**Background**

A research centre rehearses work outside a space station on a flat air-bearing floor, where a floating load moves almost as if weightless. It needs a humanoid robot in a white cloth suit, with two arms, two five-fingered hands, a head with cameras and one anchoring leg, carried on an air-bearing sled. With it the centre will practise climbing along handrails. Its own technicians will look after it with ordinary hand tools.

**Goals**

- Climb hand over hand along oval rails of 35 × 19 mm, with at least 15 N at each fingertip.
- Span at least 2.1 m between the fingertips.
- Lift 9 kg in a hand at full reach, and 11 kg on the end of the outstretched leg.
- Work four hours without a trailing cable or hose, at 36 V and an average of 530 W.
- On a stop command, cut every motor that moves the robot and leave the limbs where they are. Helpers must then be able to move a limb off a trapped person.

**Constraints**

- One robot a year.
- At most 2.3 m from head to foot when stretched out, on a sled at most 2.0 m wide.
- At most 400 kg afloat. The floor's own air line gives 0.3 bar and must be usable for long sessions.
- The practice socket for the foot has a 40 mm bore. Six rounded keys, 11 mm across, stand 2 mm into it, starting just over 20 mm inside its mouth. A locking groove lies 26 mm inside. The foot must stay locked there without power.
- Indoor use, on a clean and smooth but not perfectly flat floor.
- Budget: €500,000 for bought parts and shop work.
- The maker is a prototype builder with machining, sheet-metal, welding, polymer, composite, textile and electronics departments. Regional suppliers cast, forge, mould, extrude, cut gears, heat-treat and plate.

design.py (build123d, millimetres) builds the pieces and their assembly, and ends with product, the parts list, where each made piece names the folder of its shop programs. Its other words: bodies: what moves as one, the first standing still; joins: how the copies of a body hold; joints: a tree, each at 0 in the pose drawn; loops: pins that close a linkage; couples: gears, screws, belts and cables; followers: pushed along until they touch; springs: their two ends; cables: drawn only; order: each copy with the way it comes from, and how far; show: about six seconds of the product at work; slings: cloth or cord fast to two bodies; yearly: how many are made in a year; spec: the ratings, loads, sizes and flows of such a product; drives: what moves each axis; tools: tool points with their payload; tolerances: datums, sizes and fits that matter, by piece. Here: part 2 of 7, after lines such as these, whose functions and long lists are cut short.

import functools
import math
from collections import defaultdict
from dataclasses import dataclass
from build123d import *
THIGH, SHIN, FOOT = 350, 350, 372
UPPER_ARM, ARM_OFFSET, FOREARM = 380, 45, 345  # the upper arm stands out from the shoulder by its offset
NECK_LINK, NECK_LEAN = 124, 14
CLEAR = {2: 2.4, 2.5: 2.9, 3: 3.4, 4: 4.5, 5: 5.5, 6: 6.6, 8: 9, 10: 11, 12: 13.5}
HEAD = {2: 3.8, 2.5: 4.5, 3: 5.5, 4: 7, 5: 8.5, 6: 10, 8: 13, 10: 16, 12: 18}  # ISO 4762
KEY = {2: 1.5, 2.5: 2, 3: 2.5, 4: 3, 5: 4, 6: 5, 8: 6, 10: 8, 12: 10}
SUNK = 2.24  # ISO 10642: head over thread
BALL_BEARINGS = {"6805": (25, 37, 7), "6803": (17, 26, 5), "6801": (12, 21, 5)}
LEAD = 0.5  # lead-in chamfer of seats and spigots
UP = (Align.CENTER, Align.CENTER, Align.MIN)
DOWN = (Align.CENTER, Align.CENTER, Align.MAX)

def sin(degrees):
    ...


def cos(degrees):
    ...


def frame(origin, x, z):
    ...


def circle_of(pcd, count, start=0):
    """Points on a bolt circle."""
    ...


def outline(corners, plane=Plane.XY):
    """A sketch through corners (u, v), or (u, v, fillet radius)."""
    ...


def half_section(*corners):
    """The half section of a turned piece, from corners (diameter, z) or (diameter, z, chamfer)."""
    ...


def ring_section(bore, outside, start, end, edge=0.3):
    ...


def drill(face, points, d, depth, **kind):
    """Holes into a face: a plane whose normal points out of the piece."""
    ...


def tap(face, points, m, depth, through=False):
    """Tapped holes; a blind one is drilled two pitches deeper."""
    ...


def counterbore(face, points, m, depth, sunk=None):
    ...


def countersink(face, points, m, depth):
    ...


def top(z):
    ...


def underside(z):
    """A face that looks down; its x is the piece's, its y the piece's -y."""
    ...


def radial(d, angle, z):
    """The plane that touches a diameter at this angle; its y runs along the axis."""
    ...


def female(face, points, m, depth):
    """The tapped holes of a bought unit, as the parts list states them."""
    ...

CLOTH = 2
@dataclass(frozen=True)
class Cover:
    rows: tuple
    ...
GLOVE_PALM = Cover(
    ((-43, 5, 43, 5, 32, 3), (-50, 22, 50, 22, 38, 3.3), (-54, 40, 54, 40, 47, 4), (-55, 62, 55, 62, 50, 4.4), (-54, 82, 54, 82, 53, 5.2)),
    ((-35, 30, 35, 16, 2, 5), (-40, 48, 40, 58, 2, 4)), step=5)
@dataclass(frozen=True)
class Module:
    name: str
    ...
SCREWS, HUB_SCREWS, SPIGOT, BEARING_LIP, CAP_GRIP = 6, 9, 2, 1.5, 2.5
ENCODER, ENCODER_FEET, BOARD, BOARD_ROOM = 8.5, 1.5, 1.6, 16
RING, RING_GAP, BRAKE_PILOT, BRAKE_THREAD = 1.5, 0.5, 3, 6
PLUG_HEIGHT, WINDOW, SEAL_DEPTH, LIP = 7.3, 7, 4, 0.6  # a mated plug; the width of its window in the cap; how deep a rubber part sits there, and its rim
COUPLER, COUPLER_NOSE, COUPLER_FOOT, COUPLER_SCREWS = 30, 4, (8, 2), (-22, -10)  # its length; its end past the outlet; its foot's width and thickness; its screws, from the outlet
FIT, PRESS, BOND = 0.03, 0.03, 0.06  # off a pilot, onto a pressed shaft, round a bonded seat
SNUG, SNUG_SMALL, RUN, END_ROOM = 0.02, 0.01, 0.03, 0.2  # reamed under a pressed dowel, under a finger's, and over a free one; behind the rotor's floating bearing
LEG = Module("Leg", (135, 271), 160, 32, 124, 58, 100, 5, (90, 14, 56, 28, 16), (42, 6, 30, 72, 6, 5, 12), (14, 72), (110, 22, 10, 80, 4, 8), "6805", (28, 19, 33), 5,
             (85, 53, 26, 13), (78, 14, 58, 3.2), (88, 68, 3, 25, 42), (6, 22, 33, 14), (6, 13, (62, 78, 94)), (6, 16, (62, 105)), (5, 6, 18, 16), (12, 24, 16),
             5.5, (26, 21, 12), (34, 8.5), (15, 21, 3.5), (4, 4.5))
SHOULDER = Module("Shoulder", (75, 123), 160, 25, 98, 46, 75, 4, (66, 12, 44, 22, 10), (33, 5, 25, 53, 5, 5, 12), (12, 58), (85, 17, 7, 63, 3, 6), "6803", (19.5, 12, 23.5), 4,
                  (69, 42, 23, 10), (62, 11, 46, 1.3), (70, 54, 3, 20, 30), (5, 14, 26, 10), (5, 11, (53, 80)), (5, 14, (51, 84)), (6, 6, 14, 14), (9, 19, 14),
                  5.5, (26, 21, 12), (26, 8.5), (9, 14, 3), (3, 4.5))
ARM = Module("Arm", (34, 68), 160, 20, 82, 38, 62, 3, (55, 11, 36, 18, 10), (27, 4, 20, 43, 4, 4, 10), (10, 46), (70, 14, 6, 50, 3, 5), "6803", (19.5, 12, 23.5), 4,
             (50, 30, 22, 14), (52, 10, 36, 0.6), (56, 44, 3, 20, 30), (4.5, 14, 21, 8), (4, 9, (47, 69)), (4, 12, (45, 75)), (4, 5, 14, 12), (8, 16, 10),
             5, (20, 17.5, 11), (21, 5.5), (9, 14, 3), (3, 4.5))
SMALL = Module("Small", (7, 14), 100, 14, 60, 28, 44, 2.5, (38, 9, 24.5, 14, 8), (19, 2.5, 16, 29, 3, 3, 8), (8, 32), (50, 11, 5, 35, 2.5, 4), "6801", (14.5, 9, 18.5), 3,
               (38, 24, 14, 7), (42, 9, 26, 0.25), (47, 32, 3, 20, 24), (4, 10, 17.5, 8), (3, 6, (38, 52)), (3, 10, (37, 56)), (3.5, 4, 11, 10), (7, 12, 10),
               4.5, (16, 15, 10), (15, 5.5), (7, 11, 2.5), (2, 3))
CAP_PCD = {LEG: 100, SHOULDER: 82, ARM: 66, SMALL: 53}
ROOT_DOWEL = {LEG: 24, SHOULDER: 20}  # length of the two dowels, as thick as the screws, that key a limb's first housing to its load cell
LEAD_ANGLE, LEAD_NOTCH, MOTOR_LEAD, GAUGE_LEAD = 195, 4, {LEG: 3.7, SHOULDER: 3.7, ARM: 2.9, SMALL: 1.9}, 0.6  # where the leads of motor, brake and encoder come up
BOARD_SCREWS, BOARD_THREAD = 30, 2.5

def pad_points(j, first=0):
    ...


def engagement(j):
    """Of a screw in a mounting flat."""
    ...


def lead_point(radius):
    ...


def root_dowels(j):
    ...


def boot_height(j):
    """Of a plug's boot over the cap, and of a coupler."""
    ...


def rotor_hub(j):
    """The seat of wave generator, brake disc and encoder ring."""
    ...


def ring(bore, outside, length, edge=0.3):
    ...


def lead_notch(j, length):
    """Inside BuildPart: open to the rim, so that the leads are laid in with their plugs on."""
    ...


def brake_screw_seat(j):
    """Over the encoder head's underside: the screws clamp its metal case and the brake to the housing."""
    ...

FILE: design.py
def board_screws(j):
    return circle_of(j.rear[1], 3, BOARD_SCREWS)


def encoder_head(j):
    outside, (_, seat, width), recess = j.rear[0] - FIT, j.steady, 3 * RING_GAP + 2 * RING
    with BuildPart() as part:
        revolve(half_section((j.rear[4] + 1, 0), (outside, 0, LEAD), (outside, ENCODER), (seat - 1.5, ENCODER), (seat - 1.5, recess + width + END_ROOM), (seat, recess + width + END_ROOM),
                             (seat, recess, 0.3), (j.rear[4] + 1, recess)), Axis.Z)
        with Locations(*[(x, y, ENCODER) for x, y in board_screws(j)]):
            Cylinder(BOARD_THREAD, ENCODER_FEET, align=UP)
        drill(top(ENCODER + ENCODER_FEET), board_screws(j), BOARD_THREAD, 6)
        counterbore(top(ENCODER), circle_of(j.rear[1], 3), j.rear[2], ENCODER, ENCODER - brake_screw_seat(j))
        lead_notch(j, ENCODER)
    return part.part


def motor_ring(j):
    return ring(rotor_hub(j), j.rear[4], RING)


def output_ring(j):
    return ring(j.steady[0], j.rear[4], RING, 0.2)


def steady_name(j):
    return f"Tube bearing {j.steady[0]}"


def steady_ring(j, outer):
    bore, outside, width = j.steady
    split_at = bore + 0.35 * (outside - bore)
    return ring(split_at + 0.1, outside, width, 0.15) if outer else ring(bore, split_at, width, 0.15)


def v_ring(j):
    """Stretched on the cable tube, it runs with its lip on the rotor shaft's end and keeps the gear's grease from brake and encoders. z = 0 is that end."""
    bore, (height, width) = j.flange[4] - 0.2, j.seal
    lip = (j.shaft[1] + rotor_hub(j)) / 2
    with BuildPart() as part:
        revolve(half_section((bore, -width), (bore + 2 * height, -width), (bore + 2 * height, -0.6 * width), (bore + height / 2, -0.5 * width), (lip + 0.6, -0.4), (lip + 0.6, 0.1),
                             (lip - 0.2, 0.1), (bore, -0.4 * width)), Axis.Z)
    return part.part


def plug_station(j):
    return j.z["board"] + BOARD + PLUG_HEIGHT


def plug_boot(j):
    """Clipped round a plug and its braid, in two halves. Its stem is led by the cap's window, its head is the grip, and the harness leaves it toward +y. z = 0 is the cap's face."""
    with BuildPart() as part:
        for grown, shift, height in ((-0.4, 0, plug_station(j) - j.z["end"]), (0.2, 0, -SEAL_DEPTH), (2 * LIP, LIP, boot_height(j))):
            with BuildSketch():
                with Locations((0, shift)):
                    SlotOverall(j.plug[1] + grown, WINDOW + grown)
            extrude(amount=height)
        chamfer(part.faces().sort_by(Axis.Z)[-1].edges(), 0.8)
    return part.part


def blind_grommet(j):
    """Shuts the window of a module that is fed through its shaft."""
    with BuildPart() as part:
        for grown, height in ((0.2, -SEAL_DEPTH), (2 * LIP, LIP)):
            with BuildSketch():
                SlotOverall(j.plug[1] + grown, WINDOW + grown)
            extrude(amount=height)
    return part.part


def board_grommet(j):
    """Grips the cores in the board's middle, so that their twist doesn't reach the plug. The gauges' lead lies in its slit, toward +x. z = 0 is the board's top."""
    hole, depth = j.plug[2], BOARD + 1
    with BuildPart() as part:
        revolve(half_section((j.harness, -depth, 0.3), (hole + 0.2, -depth, LEAD), (hole + 0.2, 0), (hole + 2 * LIP, 0), (hole + 2 * LIP, LIP), (j.harness, LIP, 0.3)), Axis.Z)
        Box(hole, GAUGE_LEAD + 0.4, 3 * depth, align=(Align.MIN, Align.CENTER, Align.CENTER), mode=Mode.SUBTRACT)
    return part.part


def coupler_screws(j):
    return [(x, -(j.plug[1] + COUPLER_FOOT[0]) / 2) for x in COUPLER_SCREWS]


def coupler(j):
    """A socket with a foot, and its latched plug; each clamps its lead. The socket's lead comes along +x; the plug's leaves straight on, or downward at the origin."""
    width, (foot, thick), parting = j.plug[1], COUPLER_FOOT, COUPLER_SCREWS[1] + 4
    with BuildPart() as part:
        back, tip = COUPLER_NOSE - COUPLER, j.harness / 2 + 1  # the plug's backshell narrows to its lead
        extrude(outline([(back, -width / 2), (parting + 2, -width / 2), (COUPLER_NOSE, -tip), (COUPLER_NOSE, tip), (parting + 2, width / 2), (back, width / 2)]), boot_height(j), dir=(0, 0, 1))
        chamfer(part.faces().sort_by(Axis.Z)[-1].edges(), 1)
        with Locations((parting, -width / 2, 0)):
            Box(parting + COUPLER - COUPLER_NOSE, foot, thick, align=(Align.MAX, Align.MAX, Align.MIN))
        with Locations((parting, 0, boot_height(j))):
            Box(0.4, width, 1.5, align=DOWN, mode=Mode.SUBTRACT)
        drill(top(thick), coupler_screws(j), CLEAR[3], thick)
    return part.part


def blanking_plug(j):
    """Shuts the trunnion's seat in the cap of a roll module."""
    seat = j.cap[1] + 0.2
    with BuildPart() as part:
        revolve(half_section((0, -SEAL_DEPTH), (seat, -SEAL_DEPTH, LEAD), (seat, 0), (seat + 3, 0), (seat + 3, 1, 0.3), (0, 1)), Axis.Z)
    return part.part


BOARD_D = {LEG: 80, SHOULDER: 66, ARM: 53, SMALL: 45}


def board_notch(j):
    """From the axis to the middle of the round notch in the board's rim."""
    return BOARD_D[j] / 2 - 1


def driver_board(j):
    with BuildPart() as part:
        Cylinder(BOARD_D[j] / 2, BOARD, align=UP)
        drill(top(BOARD), [(0, 0)], j.plug[2], BOARD)
        drill(top(BOARD), board_screws(j), BOARD_THREAD + 0.2, BOARD)
        drill(top(BOARD), [lead_point(board_notch(j))], LEAD_NOTCH, BOARD)
    return part.part


# Six-axis load cells behind the first module of a limb: thickness, grip and length of the cap's screws, hub, its pcd and thread.
ROOT_CELL = {LEG: (28, 20, 40, 80, 60, 8), SHOULDER: (20, 15, 30, 60, 44, 6)}


def dowel_slots(face, points, d):
    """A load cell is centred by its pilot and only clocked by its dowels, so they stand in radial slots"""
    with BuildSketch(face) as sketch:
        for x, y in points:
            with Locations((x, y)):
                SlotOverall(d + 1, d + RUN, rotation=math.degrees(math.atan2(y, x)))
    return sketch.sketch


def root_cell(j):
    thick, grip, _, hub, pcd, m = ROOT_CELL[j]
    bore = max(j.flange[4], j.plug[2])
    with BuildPart() as part:
        revolve(half_section((bore, -3), (j.cap[1] - FIT, -3, LEAD), (j.cap[1] - FIT, 0), (j.outside, 0, 1), (j.outside, thick - 1, 1), (hub, thick - 1), (hub, thick), (bore, thick)), Axis.Z)
        extrude(dowel_slots(top(0), root_dowels(j), j.m), ROOT_DOWEL[j] / 2, mode=Mode.SUBTRACT)
        counterbore(top(thick), circle_of(CAP_PCD[j], SCREWS), j.m, thick, thick - grip)
        drill(top(thick), circle_of(pcd, SCREWS), m, 2 * m)
    return part.part


def root_cell_threads(j):
    thick, _, _, _, pcd, m = ROOT_CELL[j]
    return female(top(thick), circle_of(pcd, SCREWS), m, 2 * m)


# ================================================================ yokes
# Two cheeks straddle a pitch module and are screwed and dowelled to the flats of the next roll module.
# x runs along the limb from the pitch axis, z from the cheek's outer face inward.
@dataclass(frozen=True)
class Yoke:
    name: str
    pitch: Module
    roll: Module
    reach: int  # from the pitch axis to the roll module's cap
    offset: int
    screw: int
    lead: float  # where the roll module's lead passes the drive cheek's edge
    relief: int = 0  # off the outer face, beside the roll module
    waist: int = 0  # the fillets of an idler cheek that is cut back to pass the pitch module's plug

    @property
    def flange(self):
        return self.reach + self.roll.z["end"]

    @property
    def pad(self):
        return self.pitch.cheek[0] + self.pitch.centre - self.roll.flat

    @property
    def grip(self):
        return self.screw - engagement(self.roll)

    @property
    def coupler(self):
        """On the drive cheek's outer face, pointing away from the pitch axis."""
        outlet = Vector(self.reach - boot_height(self.roll) / 2, self.lead)
        return frame(outlet, outlet, (0, 0, -1))


LEG_YOKE = Yoke("Leg", LEG, LEG, 68, 0, 20, -41, 10)
SHOULDER_YOKE = Yoke("Shoulder", SHOULDER, ARM, 66, ARM_OFFSET, 25, -12, 10)
ELBOW_YOKE = Yoke("Elbow", ARM, SMALL, 48, 0, 25, -28, 12, 8)
LEG_TUBE = THIGH - LEG_YOKE.flange - LEG.stand
ARM_TUBE = UPPER_ARM - SHOULDER_YOKE.flange - ARM.stand


def lobes(*circles):
    """A sketch of circles (x, y, radius) and the tangents between them."""
    with BuildSketch() as sketch:
        for k, (x0, y0, r0) in enumerate(circles):
            with Locations((x0, y0)):
                Circle(r0)
            for x1, y1, r1 in circles[:k]:
                way, spread = math.atan2(y1 - y0, x1 - x0), math.acos((r0 - r1) / math.hypot(x1 - x0, y1 - y0))
                touch = [(x + r * math.cos(way + s * spread), y + r * math.sin(way + s * spread)) for x, y, r, s in ((x0, y0, r0, -1), (x1, y1, r1, -1), (x1, y1, r1, 1), (x0, y0, r0, 1))]
                Polygon(*touch, align=None)
    return sketch.sketch


def eye_radius(j, driven):
    """An idler's eye stays inside the plug's boot."""
    return j.flange[0] / 2 if driven else min(BALL_BEARINGS[j.bearing][1] / 2 + j.cheek[0] / 2 + 1, j.cap[2] - WINDOW / 2 - 1)


def eye(j, driven, x=0):
    """The features of a cheek on a pitch axis: the flange's pilot and screws, or the seat of the second bearing."""
    thick, (_, seat, width) = j.cheek[0], BALL_BEARINGS[j.bearing]
    if driven:
        drill(top(thick), [(x, 0)], j.flange[3], thick)
        counterbore(underside(0), [(x + u, v) for u, v in circle_of(j.flange_screws[3], SCREWS)], j.flange_screws[4], thick)
    else:
        drill(top(thick), [(x, 0)], seat, width)
        drill(top(thick), [(x, 0)], j.shaft[2], thick)


def coupler_threads(at, j, thick):
    """Inside BuildPart: in a drive cheek, for the foot of the harness's coupler."""
    tap(Plane(at), coupler_screws(j), 3, thick, through=True)


def waisted(radius, length, half, blend):
    """A sketch of an eye with a narrower arm."""
    with BuildSketch() as sketch:
        Circle(radius)
        with Locations((length / 2, 0)):
            SlotCenterToCenter(length, 2 * half)
        fillet(sketch.vertices().sort_by_distance((radius, 0, 0))[:2], blend)
    return sketch.sketch


def cheek(yoke, driven):
    j, roll, y = yoke.pitch, yoke.roll, yoke.offset * (1 if driven else -1)
    start, end = yoke.flange - roll.z["cap"] + 1, yoke.flange - roll.pad[2][0]
    if yoke.waist and not driven:
        shape = waisted(eye_radius(j, driven), end, roll.cheek[1], yoke.waist)
    else:
        shape = lobes((0, 0, eye_radius(j, driven)), *[(start, y, roll.cheek[1])] * bool(y), (end, y, roll.cheek[1]))
    with BuildPart() as part:
        extrude(shape, yoke.pad)
        with Locations((start, 0, j.cheek[0])):
            Box(300, 300, yoke.pad, align=(Align.MAX, Align.CENTER, Align.MIN), mode=Mode.SUBTRACT)
        if yoke.relief:
            with Locations((start + 2 * j.cheek[0], 0, 0)):
                Box(300, 300, yoke.relief, align=(Align.MIN, Align.CENTER, Align.MIN), mode=Mode.SUBTRACT)
        eye(j, driven)
        thick = yoke.pad - yoke.relief
        counterbore(underside(yoke.relief), [(yoke.flange - row, u - y) for u, row in pad_points(roll)], roll.pad[0], thick, thick - yoke.grip)
        drill(top(yoke.pad), [(yoke.flange - row, y) for row in roll.dowels[2]], roll.dowels[0] + RUN, roll.saddle[1] + 1)
        if driven:
            coupler_threads(yoke.coupler, roll, j.cheek[0])
    return part.part


NECK_SPACERS = (50, NECK_LINK - 50)
NECK_COUPLER = Pos(NECK_LINK / 2 - sum(COUPLER_SCREWS) / 2, 0) * Rot(180, 0, 0)


def neck_cheek(driven):
    """Joins the neck's two pitch modules."""
    radius = eye_radius(SMALL, driven)
    with BuildPart() as part:
        extrude(lobes((0, 0, radius), (NECK_LINK, 0, radius)), SMALL.cheek[0])
        for x in (0, NECK_LINK):
            eye(SMALL, driven, x)
        counterbore(underside(0), [(x, 0) for x in NECK_SPACERS], 4, SMALL.cheek[0])
        if driven:
            coupler_threads(NECK_COUPLER, SMALL, SMALL.cheek[0])
    return part.part


def make_neck_spacer():
    length = 2 * SMALL.centre
    with BuildPart() as part:
        revolve(half_section((0, 0), (12, 0, LEAD), (12, length, LEAD), (0, length)), Axis.Z)
        for end in (underside(0), top(length)):
            tap(end, [(0, 0)], 4, 9)
    return part.part


# ================================================================ fasteners and standard parts
def cap_screw(m, length):
    """ISO 4762."""
    with BuildPart() as part:
        revolve(half_section((0, -length), (m, -length, 0.12 * m), (m, 0), (HEAD[m], 0), (HEAD[m], m, 0.1 * m), (0, m)), Axis.Z)
        with BuildSketch(top(m)):
            RegularPolygon(KEY[m] / 2, 6, major_radius=False)
        extrude(amount=-0.55 * m, mode=Mode.SUBTRACT)
    return part.part


def sunk_screw(m, length):
    """ISO 10642."""
    with BuildPart() as part:
        revolve(half_section((0, -length), (m, -length, 0.1 * m), (m, -(SUNK - 1) * m / 2), (SUNK * m, 0), (0, 0)), Axis.Z)
        with BuildSketch():
            RegularPolygon((KEY[m] - 0.5) / 2, 6, major_radius=False)
        extrude(amount=-0.44 * m, mode=Mode.SUBTRACT)
    return part.part


def dowel(d, length):
    """ISO 8734."""
    with BuildPart() as part:
        revolve(half_section((0, 0), (d, 0, d / 10), (d, length, d / 10), (0, length)), Axis.Z)
    return part.part


def set_screw(m, length):
    """ISO 4026; z = 0 is its socket's end."""
    with BuildPart() as part:
        revolve(half_section((0, -length), (m, -length, 0.12 * m), (m, 0), (0, 0)), Axis.Z)
        with BuildSketch():
            RegularPolygon(m / 4, 6, major_radius=False)
        extrude(amount=-0.78 * m, mode=Mode.SUBTRACT)
    return part.part


def nut(m, across, height):
    with BuildPart() as part:
        with BuildSketch():
            RegularPolygon(across / 2, 6, major_radius=False)
            Circle(m / 2, mode=Mode.SUBTRACT)
        extrude(amount=height)
    return part.part


def bearing_ring(j, outer):
    bore, outside, width = BALL_BEARINGS[j.bearing]
    split_at = bore + 0.32 * (outside - bore)
    return ring(split_at + 0.1, outside, width) if outer else ring(bore, split_at, width)


# ================================================================ forearm, wrist and hand
# From the wrist's centre: z along the hand, y out of its back, x toward the right hand's thumb. Under the glove
WRIST_CELL_D, WRIST_CELL, WRIST_CELL_PCD = 70, 16, 56
BASE_Z = ELBOW_YOKE.flange + WRIST_CELL - FOREARM
DISC = 8  # base, motor plate and wrist mount
FOREARM_D, FOREARM_FRONT_D, SKIRT = 102, 81, 12
MOTOR_PLATE_Z, MOUNT_Z = -108, -58
BASE_D, MOTOR_PLATE_D, MOUNT_D = 94, 92, 74
CONE_Z = MOTOR_PLATE_Z + DISC + 2  # where the shell begins to narrow
COVER_ANGLES, PILLAR_ANGLES = (0, 90, 180, 270), (45, 135, 225, 315)
FOREARM_SCREWS = ((BASE_Z, PILLAR_ANGLES, 10), (MOTOR_PLATE_Z, PILLAR_ANGLES, 10), (MOUNT_Z, COVER_ANGLES, 8))  # disc, angles, length
COVER_FLAT, COVER_WIDTH, COVER_T, COVER_WINDOW = 48, 34, 2, (27, 61)
COVER_Z, COVER_SCREWS = (BASE_Z + MOTOR_PLATE_Z + DISC) / 2, (MOTOR_PLATE_Z - BASE_Z) / 2
FINGER_MOTORS = [(31 * cos(170 + 25 * k), 31 * sin(170 + 25 * k)) for k in range(9)] + [(-14.5, -5), (0, -13), (14.5, -5)]
FINGER_MOTOR_LENGTH, MOTOR_SHAFT, COUPLING = 50, (8, 13), 11  # the shaft's flat: from, to
HAND_DRIVER, DRIVER_Y, DRIVER_SCREWS = (24, 38, 8), 9, ((0, -13), (0, 13))  # it sits on its cover, so far toward the wrist
ACTUATOR_X, ACTUATOR_Y, ACTUATOR_THREAD, RAM = 11.5, 15, 16, 10  # the hexagon ram, across its flats
GUIDE_Z, GUIDE_W, GUIDE_DEPTH, GUIDE_FLANGE, GUIDE_SCREWS = (-74, -37), 27.6, 16.8, (28, 8), ((8, 29.5), (-8, 29.5))
# The palm's balls stand ahead of the wrist's centre, so that neither link nears dead centre: over the whole range their lever is at least 18 in pitch and 9.5 in yaw.
BALL_X, BALL_Y, BALL_Z, BALL_D, BALL_STAND, BALL_THREAD, WRIST_LINK = 22, 26, 15, 10, 8, 5, 45
SLIDER_ENDS = (-69, 0)  # of the sliders' balls
PRONG_X, PRONG_W, LUG, LUG_END, CUFF_Y, PLAY = 28, 12, 6, 5.5, 19, 0.3
PIVOT_D, PIVOT_END, PIVOT_GRIP, PIN_HEAD = 5, 4.5, 5, 7.5
KNUCKLE_D, KNUCKLE_END, KNUCKLE_GRIP, KNUCKLE_TAIL, CUP_SHAFT = 5.5, 5, 7.5, 4.5, 5
PALM_Z, PALM_BASE, PALM_WEB = 25, 14, 8
PALM_FRONT = PALM_Z + PALM_BASE
FINGER_PITCH, KNUCKLE_Z, YOKE = 21, 98, 13
JOINT_R, TONGUE, FINGER_W, CHEEK_X = 8, 7.8, 18, 5.6
FULL = 2 * CHEEK_X - 0.2  # a tongue with no rod beside it
KNUCKLE_Y = PALM_WEB / 2 + JOINT_R + PLAY
PROXIMAL, MIDDLE, DISTAL, THUMB_TIP = 45, 28, 23, 32
CRANK, ROD, ROD_X = 4, 1.2, 4.1  # the rods' pins lie this far from a joint in both y and z
PIN = 2.5  # of the fingers' joints, rods and cranks
# Each tendon is a Vectran cord in a sheath of close-wound steel, which bears in a seat at both ends. It closes a knuckle over a drum, so its lever is the same at every angle.
TENDON, SHEATH, SEAT_DEPTH, NIPPLE, TENDON_LEVER, TENDON_ROOM, GUARD = 1, 2, 2, (3, 3.4), 5, 1.2, (12, 0.4)
TENDON_X, SHEATH_X, SHEATH_ROOM = (FINGER_W - TENDON_ROOM) / 2, 4.4, 2.3  # of a knuckle's drum; of the sheath that passes the knuckle on its other side
SEAT_BLOCK, CURL_BOSS = (10, 5.9, 3.2), (3.2, 5, 5)
KNUCKLE_SEAT = Plane((TENDON_X, -TENDON_LEVER, -JOINT_R - PLAY - SEAT_BLOCK[2]), z_dir=(0, 0, -1))
CURL_SEAT = Plane((SHEATH_X, CURL_BOSS[1] / 2 - JOINT_R, (PROXIMAL + CURL_BOSS[2]) / 2))
THUMB, THUMB_LUG_R, SWING_LEVER, SWING_DRUM, SWING_NIPPLE = (27, -20), 7.5, 7, 1.3, (-1, 7.6)  # the drum that swings the thumb lies under its yoke
THUMB_SEAT, THUMB_COLUMN = Plane((TENDON_X, -TENDON_LEVER, -14), z_dir=(0, 0, -1)), (6, -11.3, -17)  # the column that carries it: inner side, front, back
YAW_LEVER, YAW_ARM, YAW_HUB, YAW_FLAT, YAW_SLOT = 14.2, 2.5, 4, 1, 4.2  # the crank that swings a finger; from its rod's axis to the flat, and the slot there
# The little finger turns about an axis midway between it and the ring finger, and so takes that half as far by a slotted lever.
CUP_X, CUP_Z, CUP_LINK, RING_LEVER, CUP_LEVER, CUP_HUB, CUP_GRIP = -FINGER_PITCH, 67, 5, 4, 16, 4.5, 7
CUP_FOOT = CUP_Z + CUP_LINK + RING_LEVER
PALM_EDGE, CUP_POST, CUP_HORN = -28, (6, 8, 21), (6, 9)  # the horn takes the cupping tendon under the closed little finger
SWING_STOP, STOP_D, STOP_GRIP, STOP_PROUD, STOP_SEAT = (5.5, -24.2), 5, 7, 4, 1.1  # the pin in the palm that ends the sheath of that swing; its seat's height
SWING_SEAT = Plane((SWING_STOP[0] - STOP_D / 2, SWING_STOP[1], PALM_FRONT + STOP_SEAT), z_dir=(-1, 0, 0))
CUP_SEAT = Plane((-35, PALM_EDGE, CUP_Z - CUP_HORN[1] - TENDON_ROOM / 2), z_dir=(0, -1, 0))
FINGER_KNUCKLE, GRASP_KNUCKLE, THUMB_POSE = 30, 43, (55, 84, 22)
LEADSCREW_PITCH, LEADSCREW_Y = 7.2, 7.8  # close together, so that the flexible shafts run nearly straight through the cuff
LEADSCREWS = [((2.5 - k) * LEADSCREW_PITCH, y) for y in (LEADSCREW_Y, -LEADSCREW_Y) for k in range(6)]
SHELL_SPIGOT, SHELL, SHELL_D, SHELL_BORE, SHELL_FLOOR, SHELL_CAP = 6, 29.5, 7, 5.5, 0.8, (2, 1.5)  # the cap's spigot and head
SCREW_LEAD, SCREW_COLLAR, SCREW_TAIL, COLLAR_WASHER = 0.8, 1.5, 4, 0.5
# The nut is a sleeve, threaded at its foot only. The screw ends inside it, and the tendon is fixed on the axis in its nose.
NUT_START, NUT_TRAVEL, NUT_THREAD, NUT_NOSE, NUT_KEY, MAGNET = 1, 9.8, 3.5, 3, (3, 1.5, 4), (2, 1)  # the key's slot, foot and length
NUT, NUT_MIDDLE, MAGNET_Z = 16.5, NUT_START + NUT_TRAVEL / 2, NUT_KEY[1] + NUT_KEY[2] / 2
YAW_ROD, YAW_ROD_THREAD = KNUCKLE_Z - YOKE - PALM_FRONT - NUT_MIDDLE - NUT, 4  # from its foot to its slot
THRUST, SQUARE, FERRULE = (3, 6, 2.8), (2, 4.5), (3.2, 2)  # the screw's bearing, F3-6M; a flexible shaft's tip and its crimp: across, long
SCREW_POCKET = SHELL_SPIGOT + THRUST[2] + SCREW_COLLAR + COLLAR_WASHER + 0.05
NUT_SENSOR, SENSOR_Y, SENSOR_HOLE_Y = (40, 1.6, 15), 12.6, 16


@dataclass(frozen=True)
class Torsion:
    """A torsion spring whose two ends are bent along its axis. In the half-closed hand they stand opposite each other."""
    radius: float
    wire: float
    length: float
    reach: float  # of the end that crosses to the other piece
    pocket: float

    @property
    def hole(self):
        return self.wire + 0.2


FINGER_SPRING, CURL_SPRING, PIVOT_SPRING = Torsion(6.1, 0.8, 3.7, 2.2, 3.9), Torsion(6.1, 0.8, 3.7, 3.4, 3.9), Torsion(3.75, 0.7, 3.6, 2, 3.8)
SPRING_END, SPRING_GROOVE, PIVOT_POCKET, CUP_POCKET = 1.5, 2.1, 8.5, 9.8


def forearm_diameter(z):
    return FOREARM_D + (FOREARM_FRONT_D - FOREARM_D) * max(z - CONE_Z, 0) / (MOUNT_Z + DISC - CONE_Z)


def wrist_cell():
    with BuildPart() as part:
        revolve(half_section((SMALL.flange[3], 0), (SMALL.flange[0], 0), (SMALL.flange[0], 1), (WRIST_CELL_D, 1, 1), (WRIST_CELL_D, WRIST_CELL, 1), (SMALL.flange[3], WRIST_CELL)), Axis.Z)
        counterbore(top(WRIST_CELL), circle_of(SMALL.flange_screws[3], SCREWS), 3, WRIST_CELL, 6)
        drill(top(WRIST_CELL), circle_of(WRIST_CELL_PCD, 4, 45), 4, 9)
    return part.part


def forearm_disc(d, bore, angles):
    """Inside BuildPart: a disc that the forearm's shell is screwed to."""
    revolve(half_section((bore, 0), (d - 0.05, 0, LEAD), (d - 0.05, DISC, LEAD), (bore, DISC)), Axis.Z)
    for angle in angles:
        tap(radial(d, angle, DISC / 2), [(0, 0)], 3, 7)


def make_forearm_base():
    with BuildPart() as part:
        forearm_disc(BASE_D, 14, PILLAR_ANGLES + COVER_ANGLES)
        counterbore(top(DISC), circle_of(WRIST_CELL_PCD, 4, 45), 4, DISC, 4.5)
    return part.part


def make_motor_plate():
    with BuildPart() as part:
        forearm_disc(MOTOR_PLATE_D, 6, PILLAR_ANGLES + COVER_ANGLES)
        tap(top(DISC), FINGER_MOTORS, 6, DISC, through=True)
        tap(top(DISC), [(side * ACTUATOR_X, ACTUATOR_Y) for side in (1, -1)], ACTUATOR_THREAD, DISC, through=True)
    return part.part


def make_wrist_mount():
    with BuildPart() as part:
        forearm_disc(MOUNT_D, 20, COVER_ANGLES)
        with BuildSketch():
            RectangleRounded(55.5, 47, 5.5)
        extrude(amount=DISC, mode=Mode.SUBTRACT)
        tap(top(DISC), GUIDE_SCREWS, 5, DISC, through=True)
        with BuildSketch(top(DISC)):
            with Locations(*[(side * (PRONG_X + LUG / 2), 0) for side in (1, -1)]):
                RectangleRounded(LUG, PRONG_W, 1.5)
        extrude(amount=-MOUNT_Z - DISC + LUG_END)
        for angle in (0, 180):
            drill(radial(2 * (PRONG_X + LUG), angle, -MOUNT_Z), [(0, 0)], PIVOT_D, LUG)
    return part.part


def make_wrist_guide():
    """Both rams slide in it, on grease: it takes the links' side loads off the actuators, and keeps the rams from turning. Its bores are open where the ball studs pass."""
    (start, end), seat, rams = GUIDE_Z, MOUNT_Z + DISC, [(side * ACTUATOR_X, ACTUATOR_Y) for side in (1, -1)]
    with BuildPart() as part:
        with Locations((0, ACTUATOR_Y, start)):
            Box(GUIDE_W, GUIDE_DEPTH, end - start, align=UP)
        with Locations((0, ACTUATOR_Y - GUIDE_DEPTH / 2, seat)):
            Box(GUIDE_W, *GUIDE_FLANGE, align=(Align.CENTER, Align.MIN, Align.MIN))
        drill(top(end), rams, RAM - 0.2, end - start)
        with BuildSketch(top(start)):
            with Locations(*rams):
                RegularPolygon(RAM / 2, 6, major_radius=False, rotation=90)
        extrude(amount=end - start, mode=Mode.SUBTRACT)
        drill(top(end), GUIDE_SCREWS, CLEAR[5], end - seat)
    return part.part


def make_forearm_shell():
    rear, base, plate, mount = BASE_Z - SKIRT, BASE_Z + DISC, MOTOR_PLATE_Z + DISC, MOUNT_Z + DISC
    with BuildPart() as part:
        revolve(half_section((BASE_D, rear, LEAD), (FOREARM_D, rear, LEAD), (FOREARM_D, CONE_Z), (FOREARM_FRONT_D, mount, LEAD), (MOUNT_D, mount, LEAD), (MOUNT_D, MOUNT_Z - 16),
                             (MOTOR_PLATE_D - 3, plate), (MOTOR_PLATE_D, plate), (MOTOR_PLATE_D, base), (BASE_D, base)), Axis.Z)
        for angle in COVER_ANGLES:
            flat = radial(2 * COVER_FLAT, angle, COVER_Z)
            with Locations(flat):
                Box(FOREARM_D, 2 * FOREARM_D, 5, align=UP, mode=Mode.SUBTRACT)
            with BuildSketch(flat):
                RectangleRounded(*COVER_WINDOW, 5.5)
            extrude(amount=-LUG, mode=Mode.SUBTRACT)
            drill(flat, [(0, COVER_SCREWS), (0, -COVER_SCREWS)], CLEAR[3], 3)
        for z, angles, _ in FOREARM_SCREWS:
            for angle in angles:
                countersink(radial(forearm_diameter(z + DISC / 2 - 3.5), angle, z + DISC / 2), [(0, 0)], 3, 7)
    return part.part


def cover_screws():
    return [(0, COVER_SCREWS), (0, -COVER_SCREWS)], [(x, y + DRIVER_Y) for x, y in DRIVER_SCREWS]


def make_forearm_cover():
    """Carries a hand driver on its inside and takes its heat; the slots vent the motors. y runs toward the wrist."""
    with BuildPart() as part:
        with BuildSketch():
            RectangleRounded(COVER_WIDTH, 2 * COVER_SCREWS + 10, 4)
            with Locations((0, -20)):
                with GridLocations(6, 0, 4, 1):
                    SlotOverall(16, 3, rotation=90, mode=Mode.SUBTRACT)
        extrude(amount=COVER_T)
        for points in cover_screws():
            countersink(top(COVER_T), points, 3, COVER_T)
    return part.part


def hand_driver():
    """Its sockets are on the end toward the elbow, behind the window."""
    with BuildPart() as part:
        add(unit(HAND_DRIVER, DRIVER_SCREWS, 3, 6, 1.5))
        with Locations(*[(x, HAND_DRIVER[1] / 2, HAND_DRIVER[2] / 2) for x in DRIVER_SOCKETS]):
            Box(4, 3, 4, mode=Mode.SUBTRACT)
    return part.part


DRIVER_SOCKETS = (-7.5, -2.5, 2.5, 7.5)

def make_wrist_cuff():
    """The open cross of the wrist's universal joint. Its back half is narrow, so that the links pass it."""
    x, y = PRONG_X - PLAY, CUFF_Y
    whole = lambda *half: outline([*half, *[(-u, v, r) for u, v, r in half[::-1]]])
    with BuildPart() as part:
        extrude(whole((12, -y, 3), (x, -5, 3), (x, 4.5, 1), (16.5, 4.5, 3.2), (16.5, 9.5, 3), (8, y, 3)), 4, both=True)
        extrude(whole((10, 5.5 - y, 4), (24.5, -1, 3.2), (13, -1, 2), (13, 7.8, 4), (7, y - 5.5, 4)), 4, both=True, mode=Mode.SUBTRACT)
        for angle in (0, 90, 180, 270):
            face = radial(2 * (y if angle % 180 else x), angle, 0)
            drill(face, [(0, 0)], PIVOT_END, 6)
            with Locations(face.offset(-6)):  # the drill's point
                Cone(0, PIVOT_END / 2 - 0.05, 0.3 * PIVOT_END, align=DOWN, mode=Mode.SUBTRACT)
    return part.part


def shoulder_pin(journal, end, grip, length, head):
    """z = 0 is its shoulder."""
    with BuildPart() as part:
        revolve(half_section((0, -grip), (end + SNUG, -grip, 0.3), (end + SNUG, 0), (journal - RUN, 0), (journal - RUN, length), (head, length), (head, length + 1.5, 0.3), (0, length + 1.5)), Axis.Z)
    return part.part


def make_pivot_pin():
    return shoulder_pin(PIVOT_D, PIVOT_END, PIVOT_GRIP, LUG + PLAY + 0.1, PIN_HEAD)


def make_yaw_crank():
    """A finger's yaw pivot, with the lever that swings it. z = 0 is its shoulder; its end is pressed into the yoke, and pinned across."""
    neck = PALM_WEB + 0.1
    with BuildPart() as part:
        revolve(half_section((0, -LUG), (KNUCKLE_END + SNUG, -LUG, 0.3), (KNUCKLE_END + SNUG, 0), (KNUCKLE_D - RUN, 0), (KNUCKLE_D - RUN, neck), (0, neck)), Axis.Z)
        extrude(top(neck) * lobes((0, 0, YAW_HUB), (YAW_LEVER, 0, 2.4)), YAW_ARM, dir=(0, 0, 1))
        drill(top(neck + YAW_ARM), [(YAW_LEVER, 0)], PIN - SNUG_SMALL, YAW_ARM)
        drill(side_face(KNUCKLE_END / 2 + SNUG), [(0, -LUG / 2)], PIN - SNUG_SMALL, KNUCKLE_END + 2 * SNUG)
    return part.part


def make_yaw_rod():
    """Screwed to a nut's nose with thread lock, it pushes and pulls a yaw crank by the pin in its slot. z = 0 is its foot."""
    d, end, flat = SHELL_BORE - 2 * RUN, YAW_ROD + 2.8, Plane.XZ.offset(YAW_FLAT)
    with BuildPart() as part:
        revolve(half_section((0, 0), (d, 0, 0.2), (d, end), (0, end)), Axis.Z)
        tap(underside(0), [(0, 0)], 3, YAW_ROD_THREAD)
        with Locations((0, -YAW_FLAT, YAW_ROD - 5.5)):
            Box(d, d, end, align=(Align.CENTER, Align.MAX, Align.MIN), mode=Mode.SUBTRACT)
        with BuildSketch(flat):
            with Locations((0, YAW_ROD)):
                SlotOverall(YAW_SLOT, PIN + RUN)
        extrude(amount=-d, mode=Mode.SUBTRACT)
    return part.part


def make_sheath_stop():
    """Pressed into the palm, whose face is z = 0."""
    with BuildPart() as part:
        revolve(half_section((0, -STOP_GRIP), (STOP_D, -STOP_GRIP, 0.3), (STOP_D, STOP_PROUD, 0.3), (0, STOP_PROUD)), Axis.Z)
        sheath_seat(radial(STOP_D, 180, STOP_SEAT), STOP_D)
    return part.part


def make_thumb_pin():
    """Its shoulder lies at the bottom of the return spring's pocket."""
    return shoulder_pin(KNUCKLE_D, KNUCKLE_END, KNUCKLE_GRIP, PIVOT_SPRING.pocket + SWING_DRUM + LUG + 0.15, PIN_HEAD)


def return_spring(spring):
    """x points to the end that sits in the pocket's floor."""
    with BuildPart() as part:
        revolve(ring_section(2 * spring.radius - spring.wire, 2 * spring.radius + spring.wire, 0.1, 0.1 + spring.length, 0.15), Axis.Z)
        with Locations((spring.radius, 0, 0.5)):
            Cylinder(spring.wire / 2 - 0.02, SPRING_END + 0.5, align=DOWN)
        with Locations((-spring.radius, 0, spring.length - 0.5)):
            Cylinder(spring.wire / 2 - 0.02, spring.reach + 0.6, align=UP)
    return part.part


def spring_groove(x, *anchors):
    """Inside BuildPart: in a tongue's side, the seat of the spring that opens its joint. An anchor is the angle, from +z toward +y, of the hole for the spring's end."""
    radius, floor = FINGER_SPRING.radius, side_face(x - FINGER_SPRING.pocket)
    with BuildSketch(floor) as groove:
        Circle(radius + SPRING_GROOVE / 2)
        Circle(radius - SPRING_GROOVE / 2, mode=Mode.SUBTRACT)
    extrude(groove.sketch, FINGER_SPRING.pocket, mode=Mode.SUBTRACT)
    drill(floor, [(radius * sin(angle), radius * cos(angle)) for angle in anchors], FINGER_SPRING.hole, SPRING_END + 0.5)


def pivot_pocket(face, centre, anchor, d=PIVOT_POCKET):
    """Inside BuildPart: round a pivot in the palm, the seat of its return spring."""
    drill(face, [centre], d, PIVOT_SPRING.pocket)
    drill(face.offset(-PIVOT_SPRING.pocket), [(centre[0] + PIVOT_SPRING.radius * cos(anchor), centre[1] + PIVOT_SPRING.radius * sin(anchor))], PIVOT_SPRING.hole, SPRING_END + 0.5)


def drill_point(face, d, depth):
    """Inside BuildPart: the cone at the end of a hole."""
    with Locations(face.offset(-depth)):
        Cone(0, d / 2 - 0.01, 0.3 * d, align=DOWN, mode=Mode.SUBTRACT)


def sheath_seat(face, wall):
    """Inside BuildPart: the seat that a sheath's end bears in, and the hole for its tendon."""
    drill(face, [(0, 0)], SHEATH + 0.05, SEAT_DEPTH)
    drill_point(face, SHEATH + 0.05, SEAT_DEPTH)
    drill(face, [(0, 0)], TENDON + 0.2, wall)


def finger_x(k):
    """Index to little finger."""
    return (1.5 - k) * FINGER_PITCH


@functools.cache
def make_palm_right():
    back, front, horn, crest = CUFF_Y + PLAY, -CUFF_Y - PLAY - LUG, BALL_X - BALL_STAND, BALL_Y + LUG_END
    with BuildPart() as part:
        extrude(outline([(-38, PALM_EDGE, 1.5), (34, PALM_EDGE, 6), (38, -10, 3), (38, 12, 3), (24, 17, 7.5), (horn, crest), (-horn, crest), (-24, 17, 7.5), (-38, 12, 3)], top(PALM_Z)), PALM_BASE, dir=(0, 0, 1))
        with Locations((0, (back + crest) / 2, PALM_Z)):
            Box(2 * horn, crest - back, PALM_Z + LUG_END, align=DOWN)
        with Locations((0, front + LUG / 2, PALM_Z)):
            Box(14, LUG, PALM_Z + LUG_END, align=DOWN)
        for start, end in ((CUP_X - 8, CUP_Z - 0.1), (CUP_X + CUP_HUB + 0.5, CUP_Z + CUP_LINK), (4, KNUCKLE_Z - YOKE + KNUCKLE_TAIL)):  # the web's steps: under cup link and ring lever, and for the yaw cranks
            with Locations((start, 0, PALM_FRONT)):
                Box(37 - start, PALM_WEB, end - PALM_FRONT, align=(Align.MIN, Align.CENTER, Align.MIN))
        with BuildSketch(top(PALM_FRONT)):
            with Locations((CUP_SEAT.origin.X, PALM_EDGE + CUP_POST[1] / 2)):
                RectangleRounded(*CUP_POST[:2], 1.5)
        extrude(amount=CUP_POST[2])
        drill(top(PALM_FRONT), [SWING_STOP], STOP_D - SNUG, STOP_GRIP + 1.5)
        sheath_seat(CUP_SEAT, CUP_POST[1])
        drill(Plane.ZX.offset(crest), [(0, 0)], PIVOT_D, crest - front)
        drill(Plane.ZX.offset(crest), [(0, 0)], PIN_HEAD + 1, crest - back - LUG)
        for side in (1, -1):
            tap(Plane((side * horn, BALL_Y, BALL_Z), x_dir=(0, 1, 0), z_dir=(side, 0, 0)), [(0, 0)], BALL_THREAD, 9)
        drill(Plane.ZX.offset(PALM_WEB / 2), [(KNUCKLE_Z - YOKE, finger_x(k)) for k in (0, 1)], KNUCKLE_D, PALM_WEB)
        drill(underside(PALM_Z), [(THUMB[0], -THUMB[1])], KNUCKLE_END, PALM_BASE)
        for x, z in ((CUP_X, CUP_Z), (finger_x(2), CUP_Z + CUP_LINK)):
            drill(top(z), [(x, 0)], CUP_SHAFT + RUN, z - PALM_Z)
        pivot_pocket(top(PALM_FRONT), THUMB, 180 - THUMB_POSE[0])
        pivot_pocket(top(CUP_Z - 0.1), (CUP_X, 0), 0, CUP_POCKET)
        drill(top(PALM_FRONT), LEADSCREWS, THRUST[1], SCREW_POCKET)
        drill(underside(PALM_Z), [(x, -y) for x, y in LEADSCREWS], SCREW_TAIL + 0.4, PALM_BASE - SCREW_POCKET)
        drill(top(PALM_FRONT), [(0, SENSOR_HOLE_Y), (0, -SENSOR_HOLE_Y)], 2.5, PALM_BASE)
    return part.part


SIDE = Plane.YZ  # a finger's pieces are drawn from the side: u is y, v is z


def side_face(x):
    return SIDE.offset(x)


def knuckle_seat():
    """Inside BuildPart: beside a knuckle's tongue, the block in which the sheath of its tendon ends."""
    with Locations((0, -JOINT_R - PLAY + LUG, KNUCKLE_SEAT.origin.Z)):
        Box(*SEAT_BLOCK, align=(Align.MIN, Align.MAX, Align.MIN))
    sheath_seat(KNUCKLE_SEAT, SEAT_BLOCK[2])


def sheath_room(*corners):
    """Inside BuildPart: beside a yoke's tongue, the room of the sheath that goes on to the next joint."""
    extrude(outline(corners, side_face(SHEATH_ROOM - CHEEK_X)), FINGER_W / 2, dir=(-1, 0, 0), mode=Mode.SUBTRACT)


def make_finger_yoke():
    """Between a finger's yaw and pitch axes; its origin is the pitch axis."""
    r, far = JOINT_R + PLAY, 2 * YOKE
    with BuildPart() as part:
        with BuildSketch(SIDE) as side:
            Circle(r)
            with Locations((-r, 0)):
                Rectangle(LUG, YOKE + KNUCKLE_TAIL, align=(Align.MIN, Align.MAX))
            fillet(side.vertices().sort_by_distance((LUG - r, -r, 0))[0], 2.1)
        extrude(amount=FULL / 2, both=True)
        sheath_room((2.5, far), (2.5, -far), (LUG - r, -far), (LUG - r, -7), (-far, -7), (-far, far))
        knuckle_seat()
        drill(side_face(FULL / 2), [(0, 0)], PIN + RUN, FULL)
        drill(side_face(FULL / 2), [(LUG / 2 - r, -YOKE)], PIN - SNUG_SMALL, FULL)
        drill(Plane.ZX.offset(LUG - r), [(-YOKE, 0)], KNUCKLE_END, LUG)
        spring_groove(FULL / 2, 180 - FINGER_KNUCKLE)
    return part.part


def make_thumb_yoke():
    """Its origin is the pitch axis. Its lug stands on the palm on a drum, round which the tendon that swings the thumb is laid."""
    r, far, (inner, front, back) = JOINT_R + PLAY, 2 * YOKE, THUMB_COLUMN
    sole, crown = Plane.ZX.offset(r + SWING_DRUM), -TENDON_LEVER - 2.2
    with BuildPart() as part:
        extrude(SIDE * lobes((0, 0, r)), FULL / 2, both=True)
        half, side, tail = FULL / 2, THUMB_LUG_R, -YOKE - THUMB_LUG_R
        extrude(outline([(0, -half), (0, half), (-r, half, 2.1), (front, SEAT_BLOCK[0]), (back, SEAT_BLOCK[0]), (tail, 3, 5), (tail, -side, 7), (-r - 2, -side, 2), (-r, -half, 2.1)], Plane.ZX.offset(r - LUG)),
                LUG, dir=(0, 1, 0))
        seat = THUMB_SEAT.origin.Z
        extrude(outline([(r, front), (crown, front), (crown, seat), (2 - TENDON_LEVER, seat), (2 - TENDON_LEVER, back), (r, back)], side_face(inner)), SEAT_BLOCK[0] - inner, dir=(1, 0, 0))
        with Locations(sole.location * Pos(-YOKE, 0)):
            Cylinder(SWING_LEVER - TENDON / 2, SWING_DRUM, align=DOWN)
        sheath_room((r - LUG, far), (r - LUG, -far), (-far, -far), (-far, far))
        sheath_seat(THUMB_SEAT, front - seat)
        drill(side_face(FULL / 2), [(0, 0)], PIN + RUN, FULL)
        drill(sole, [(-YOKE, 0)], KNUCKLE_D, LUG + SWING_DRUM)
        drill(sole, [(SWING_NIPPLE[1] - YOKE, SWING_NIPPLE[0])], NIPPLE[0] - SNUG, NIPPLE[1] + 0.6)
        drill(sole, [(PIVOT_SPRING.radius - YOKE, 0)], PIVOT_SPRING.hole, PIVOT_SPRING.reach + 0.5)
        spring_groove(FULL / 2, 180 - THUMB_POSE[1])
    return part.part


def make_finger_half_shell():
    """Two, face to face, make the first segment of a finger or thumb. One has its drum at the knuckle; in the other's boss ends the sheath for the next joint."""
    outside, cheek_t = side_face(FINGER_W / 2), FINGER_W / 2 - CHEEK_X
    with BuildPart() as part:
        extrude(side_face(CHEEK_X) * lobes((0, 0, JOINT_R), (0, PROXIMAL, JOINT_R)), cheek_t, dir=(1, 0, 0))
        with Locations((0, JOINT_R, PROXIMAL / 2)):
            Box(CHEEK_X, 3, PROXIMAL - 21, align=(Align.MIN, Align.MAX, Align.CENTER))
        with Locations((CHEEK_X, -JOINT_R, PROXIMAL / 2)):
            Box(*CURL_BOSS, align=(Align.MAX, Align.MIN, Align.CENTER))
        with BuildSketch(outside):
            Rectangle(2 * JOINT_R + 3, 2 * JOINT_R + 3)
            Circle(TENDON_LEVER - TENDON / 2, mode=Mode.SUBTRACT)
        extrude(amount=-TENDON_ROOM, mode=Mode.SUBTRACT)
        sheath_seat(CURL_SEAT, CURL_BOSS[2])
        drill(outside, [(0, 0), (0, PROXIMAL), (CRANK, PROXIMAL + CRANK)], PIN - SNUG_SMALL, cheek_t)
        drill(Plane.ZY.offset(-CHEEK_X), [(CRANK, CRANK)], NIPPLE[0] - SNUG, cheek_t)
        drill(outside, [(0, FINGER_SPRING.radius), (0, PROXIMAL - FINGER_SPRING.radius)], FINGER_SPRING.hole, cheek_t)
    return part.part


def make_tendon_guard():
    """Bonded to a knuckle's drum, it keeps the tendon on it."""
    with BuildPart() as part:
        Cylinder(GUARD[0] / 2, GUARD[1], align=UP)
    return part.part


def tendon_nipple():
    with BuildPart() as part:
        revolve(half_section((0, 0), (NIPPLE[0], 0, 0.2), (*NIPPLE, 0.2), (0, NIPPLE[1])), Axis.Z)
    return part.part


def crank_room():
    """Inside BuildPart: beside a tongue, the room of the rod or tendon that bends it. The land that is left guides the tongue in its fork."""
    with BuildSketch(side_face(-TONGUE / 2)) as room:
        with Locations((2, JOINT_R + 1)):
            RectangleRounded(30, 30, 3.5, align=(Align.MAX, Align.MAX))
    extrude(room.sketch, -FINGER_W / 2, mode=Mode.SUBTRACT)


def make_middle_segment():
    with BuildPart() as part:
        extrude(side_face(-FULL / 2) * lobes((0, 0, JOINT_R), (0, MIDDLE, JOINT_R - 1)), (TONGUE + FULL) / 2, dir=(1, 0, 0))
        crank_room()
        with Locations((0, JOINT_R - 1, MIDDLE / 2)):
            Box(FINGER_W - 1, 2.5, MIDDLE - 18, align=(Align.CENTER, Align.MAX, Align.CENTER))
        drill(side_face(TONGUE / 2), [(0, 0), (0, MIDDLE)], PIN + RUN, FULL)
        drill(side_face(TONGUE / 2), [(-CRANK, CRANK)], PIN - SNUG_SMALL, TONGUE)
        spring_groove(TONGUE / 2, FINGER_CURL)
    return part.part


def make_fingertip():
    """It ends short of its stall's tip, and so clears the leadscrews in a full fist."""
    with BuildPart() as part:
        extrude(SIDE * lobes((0, 0, JOINT_R), (0, DISTAL - 8, 6)), FINGER_W / 2, both=True)
        with Locations((0, 0, JOINT_R + 0.5)):
            Box(2 * CHEEK_X, 20, 20, align=DOWN, mode=Mode.SUBTRACT)
        drill(side_face(FINGER_W / 2), [(0, 0)], PIN - SNUG_SMALL, FINGER_W)
        drill(side_face(FINGER_W / 2), [(-CRANK, CRANK)], PIN - SNUG_SMALL, FINGER_W / 2)
    return part.part


def make_thumb_tip():
    with BuildPart() as part:
        extrude(SIDE * lobes((0, 0, JOINT_R), (0, THUMB_TIP - 6, 6)), FINGER_W / 2, both=True)
        with Locations(*[(side * (FULL / 2 + 5), 0, JOINT_R + 1) for side in (1, -1)]):
            Box(10, 20, 20, align=DOWN, mode=Mode.SUBTRACT)
        crank_room()
        drill(side_face(FULL / 2), [(0, 0)], PIN + RUN, FULL)
        drill(side_face(FULL / 2), [(-CRANK, CRANK)], PIN - SNUG_SMALL, FULL)
        spring_groove(FULL / 2, THUMB_POSE[2])
    return part.part


def make_metacarpal():
    """Carries the ring or little finger on a pin in its foot; its origin is the knuckle."""
    foot, waist, half = CUP_FOOT - KNUCKLE_Z, -14, PALM_WEB / 2
    with BuildPart() as part:
        with BuildSketch(side_face(-TONGUE / 2)) as side:
            add(lobes((0, 0, JOINT_R), (-KNUCKLE_Y, waist, half)))
            with Locations((-KNUCKLE_Y, foot)):
                Rectangle(PALM_WEB, waist - foot, align=(Align.CENTER, Align.MIN))
            fillet(side.vertices().sort_by_distance((half - KNUCKLE_Y, waist - 1, 0))[0], 3.5)
        extrude(amount=(TONGUE + FULL) / 2)
        knuckle_seat()
        drill(side_face(FULL / 2), [(0, 0)], PIN + RUN, FULL)
        drill(side_face(FULL / 2), [(CRANK, CRANK)], PIN - SNUG_SMALL, FULL)
        spring_groove(FULL / 2, 180 - GRASP_KNUCKLE)
        sole = Plane((0, -KNUCKLE_Y, foot), z_dir=(0, 0, -1))
        drill(sole, [(0, 0)], CUP_SHAFT - SNUG, CUP_GRIP + 0.8)
        drill_point(sole, CUP_SHAFT - 0.1, CUP_GRIP + 0.8)
    return part.part


def make_cup_link():
    """Pressed on the cupping shaft; it carries the little finger, and at its end the tendon's nipple."""
    finger = CUP_X - finger_x(3)
    with BuildPart() as part:
        extrude(lobes((0, 0, CUP_HUB), (finger, 0, CUP_HUB), (CUP_LEVER, 0, CUP_HORN[0] / 2)), CUP_LINK)
        with Locations((CUP_LEVER, 0, 0)):
            Cylinder(CUP_HORN[0] / 2, CUP_HORN[1], align=DOWN)
        drill(top(CUP_LINK), [(0, 0), (finger, 0)], CUP_SHAFT - SNUG, CUP_LINK)
        drill(underside(-CUP_HORN[1]), [(CUP_LEVER, 0)], NIPPLE[0] - SNUG, NIPPLE[1])
        drill(top(CUP_LINK), [(PIVOT_SPRING.radius, 0)], PIVOT_SPRING.hole, CUP_LINK)
    return part.part


def make_ring_lever():
    """Pressed on the ring finger's shaft; the little finger's pin runs in its slot."""
    with BuildPart() as part:
        with BuildSketch():
            add(lobes((0, 0, CUP_HUB), (FINGER_PITCH, 0, CUP_HUB)))
            with Locations((FINGER_PITCH - 0.2, 0)):
                SlotCenterToCenter(1, CUP_SHAFT + RUN, mode=Mode.SUBTRACT)
        extrude(amount=RING_LEVER - 0.2)
        drill(top(RING_LEVER - 0.2), [(0, 0)], CUP_SHAFT - SNUG, RING_LEVER - 0.2)
    return part.part


def palm_shaft(tip):
    """z = 0 is the underside of its head."""
    end = tip - PALM_Z
    with BuildPart() as part:
        revolve(half_section((0, -1.5), (7, -1.5, 0.3), (7, 0), (CUP_SHAFT, 0), (CUP_SHAFT, end, 0.3), (0, end)), Axis.Z)
    return part.part


def rod_length(segment):
    return math.hypot(segment, 2 * CRANK)


def linked_angle(segment, angle):
    """How far the next joint is bent by the rod across this segment."""
    start, low, high = (Rot(-angle, 0, 0) * Pos(0, CRANK, CRANK)).position, -20, 110
    for _ in range(40):
        middle = (low + high) / 2
        short = ((Pos(0, 0, segment) * Rot(middle, 0, 0) * Pos(0, -CRANK, CRANK)).position - start).length < rod_length(segment)
        low, high = (low, middle) if short else (middle, high)
    return low


FINGER_CURL = linked_angle(PROXIMAL, GRASP_KNUCKLE)
TIP_CURL = linked_angle(MIDDLE, FINGER_CURL)


def stall(start, depth, *segments, closed=True):
    """A length of the glove's finger, seen from the side. Its mouth lies along x: on the palm's side so far past the joint, and so deep. A segment: the bend before it, and its length."""
    rows, joint, heading, (half, width, square) = [], Vector(), 0, STALL

    def row(along, angle, palm, back, full=square):
        here, across = joint + Vector(-sin(heading), cos(heading)) * along, Vector(cos(angle), sin(angle))
        rows.append((*tuple(here - across * palm)[:2], *tuple(here + across * back)[:2], width, full))

    for k, (bend, length) in enumerate(segments):
        room = half * math.tan(math.radians(bend / 2)) + 5
        if k:
            row(-room, heading, half, half)
            row(0, heading + bend / 2, half / cos(bend / 2) + 1, half + 0.5)
            heading += bend
            row(room, heading, half, half)
        else:
            heading = bend
            row(start - depth * math.tan(math.radians(bend)), 0, depth / cos(bend), depth / cos(bend))
        joint += Vector(-sin(heading), cos(heading)) * length
    for along, reach, full in ((-6, 10, 5), (-2, 8.5, 4), (1, 6, 3)) if closed else ((0, STALL_WAIST, square),):
        row(along, heading, reach, reach, full)
    return Cover(tuple(rows), closed=closed, step=3, ruled=True)


def make_glove_hollow():
    """Closes the glove's palm beside the thumb."""
    _, _, half, _, height, n = GLOVE_PALM.rows[-1]
    edge = [(-half * cos(a) ** (2 / n), height * sin(a) ** (2 / n)) for a in (3, 8, 15, 25, 35, 45, 55, 65, 75, 85)]
    with BuildPart() as part:
        extrude(outline([*edge, (18, height), (18, edge[0][1])]), CLOTH, dir=(0, 0, 1))
    return part.part


# Half a stall's depth and width, and how full it is; half its depth where it is sewn round the middle segment. Its back reaches over the knuckle.
STALL, STALL_WAIST, STALL_SLANT, THIN_CLOTH = (11, 10.4, 6), 9.4, 90 - FINGER_CURL, 0.8
FINGER_STALL = stall(19.5, STALL[0], (STALL_SLANT, PROXIMAL), (FINGER_CURL, MIDDLE / 2), closed=False)
FINGERTIP_STALL = stall(MIDDLE / 2, STALL_WAIST, (0, MIDDLE), (TIP_CURL, DISTAL))
THUMB_STALL = stall(33, STALL[0], (0, PROXIMAL), (THUMB_POSE[2], THUMB_TIP))


def finger_rod(segment):
    """Links the joints at the two ends of a segment."""
    length = rod_length(segment)
    with BuildPart() as part:
        with BuildSketch():
            with Locations((0, 0), (length, 0)):
                Circle(PIN)
            with Locations((length / 2, 0)):
                Rectangle(length, 2.2)
        extrude(amount=ROD)
        drill(top(ROD), [(0, 0), (length, 0)], PIN + RUN, ROD)
    return part.part


def make_leadscrew_shell():
    """z = 0 lies on the palm. It guides the nut by a slot, and its spigot takes the tendon's pull from the thrust bearing."""
    with BuildPart() as part:
        revolve(half_section((3.1, -SHELL_SPIGOT), (THRUST[1] + PRESS, -SHELL_SPIGOT, 0.3), (THRUST[1] + PRESS, 0), (SHELL_D, 0), (SHELL_D, SHELL, 0.2),
                             (SHELL_BORE, SHELL), (SHELL_BORE, SHELL_FLOOR), (3.1, SHELL_FLOOR)), Axis.Z)
        with BuildSketch(Plane.ZX.offset(2)):
            with Locations((SHELL, 0)):
                SlotOverall(2 * (SHELL - NUT_START), NUT_KEY[0])
        extrude(amount=3, mode=Mode.SUBTRACT)
    return part.part


def make_shell_cap():
    """The seat of a sheath on its leadscrew's shell; z = 0 is that shell's end."""
    (spigot, head), d, seat = SHELL_CAP, SHELL_BORE - RUN, SHELL_CAP[1] - SEAT_DEPTH
    with BuildPart() as part:
        revolve(half_section((TENDON + 0.2, -spigot), (d, -spigot, 0.3), (d, 0), (SHELL_D, 0), (SHELL_D, head, 0.3), (SHEATH + 0.05, head), (SHEATH + 0.05, seat), (TENDON + 0.2, seat)), Axis.Z)
    return part.part


def leadscrew():
    """Its tail has a square socket for the flexible shaft."""
    seat, tip = -SHELL_SPIGOT - THRUST[2], NUT_START + NUT_TRAVEL + NUT_THREAD
    with BuildPart() as part:
        revolve(half_section((0, -PALM_BASE), (SCREW_TAIL, -PALM_BASE, 0.2), (SCREW_TAIL, seat - SCREW_COLLAR), (5.5, seat - SCREW_COLLAR), (5.5, seat), (THRUST[0], seat), (THRUST[0], tip), (0, tip)), Axis.Z)
        with Locations((0, 0, -PALM_BASE)):
            Box(SQUARE[0], SQUARE[0], SQUARE[1] + 0.1, align=UP, mode=Mode.SUBTRACT)
    return part.part


def thrust_washer(turning):
    """The washer on the screw; or the one under the shell, with the balls."""
    bore, outside, _ = THRUST
    return ring(bore, outside - 0.2, 0.8, 0.1) if turning else ring(bore + 0.2, outside, THRUST[2] - 0.85, 0.1)


def shaft_tip():
    """Crimped on a flexible shaft's core; z = 0 is the leadscrew's end."""
    with BuildPart() as part:
        Box(SQUARE[0], SQUARE[0], SQUARE[1], align=UP)
        Cylinder(FERRULE[0] / 2, FERRULE[1], align=DOWN)
    return part.part


def shaft_coupling():
    """Crimped on the other end, with a D-shaped bore for the gearmotor's shaft."""
    with BuildPart() as part:
        revolve(half_section((0, 0), (5, 0, 0.3), (5, COUPLING - 4, 0.5), (FERRULE[0], COUPLING - 4), (FERRULE[0], COUPLING), (0, COUPLING)), Axis.Z)
        add(Pos(0, 0, -MOTOR_SHAFT[0]) * finger_motor_shaft(), mode=Mode.SUBTRACT)
    return part.part
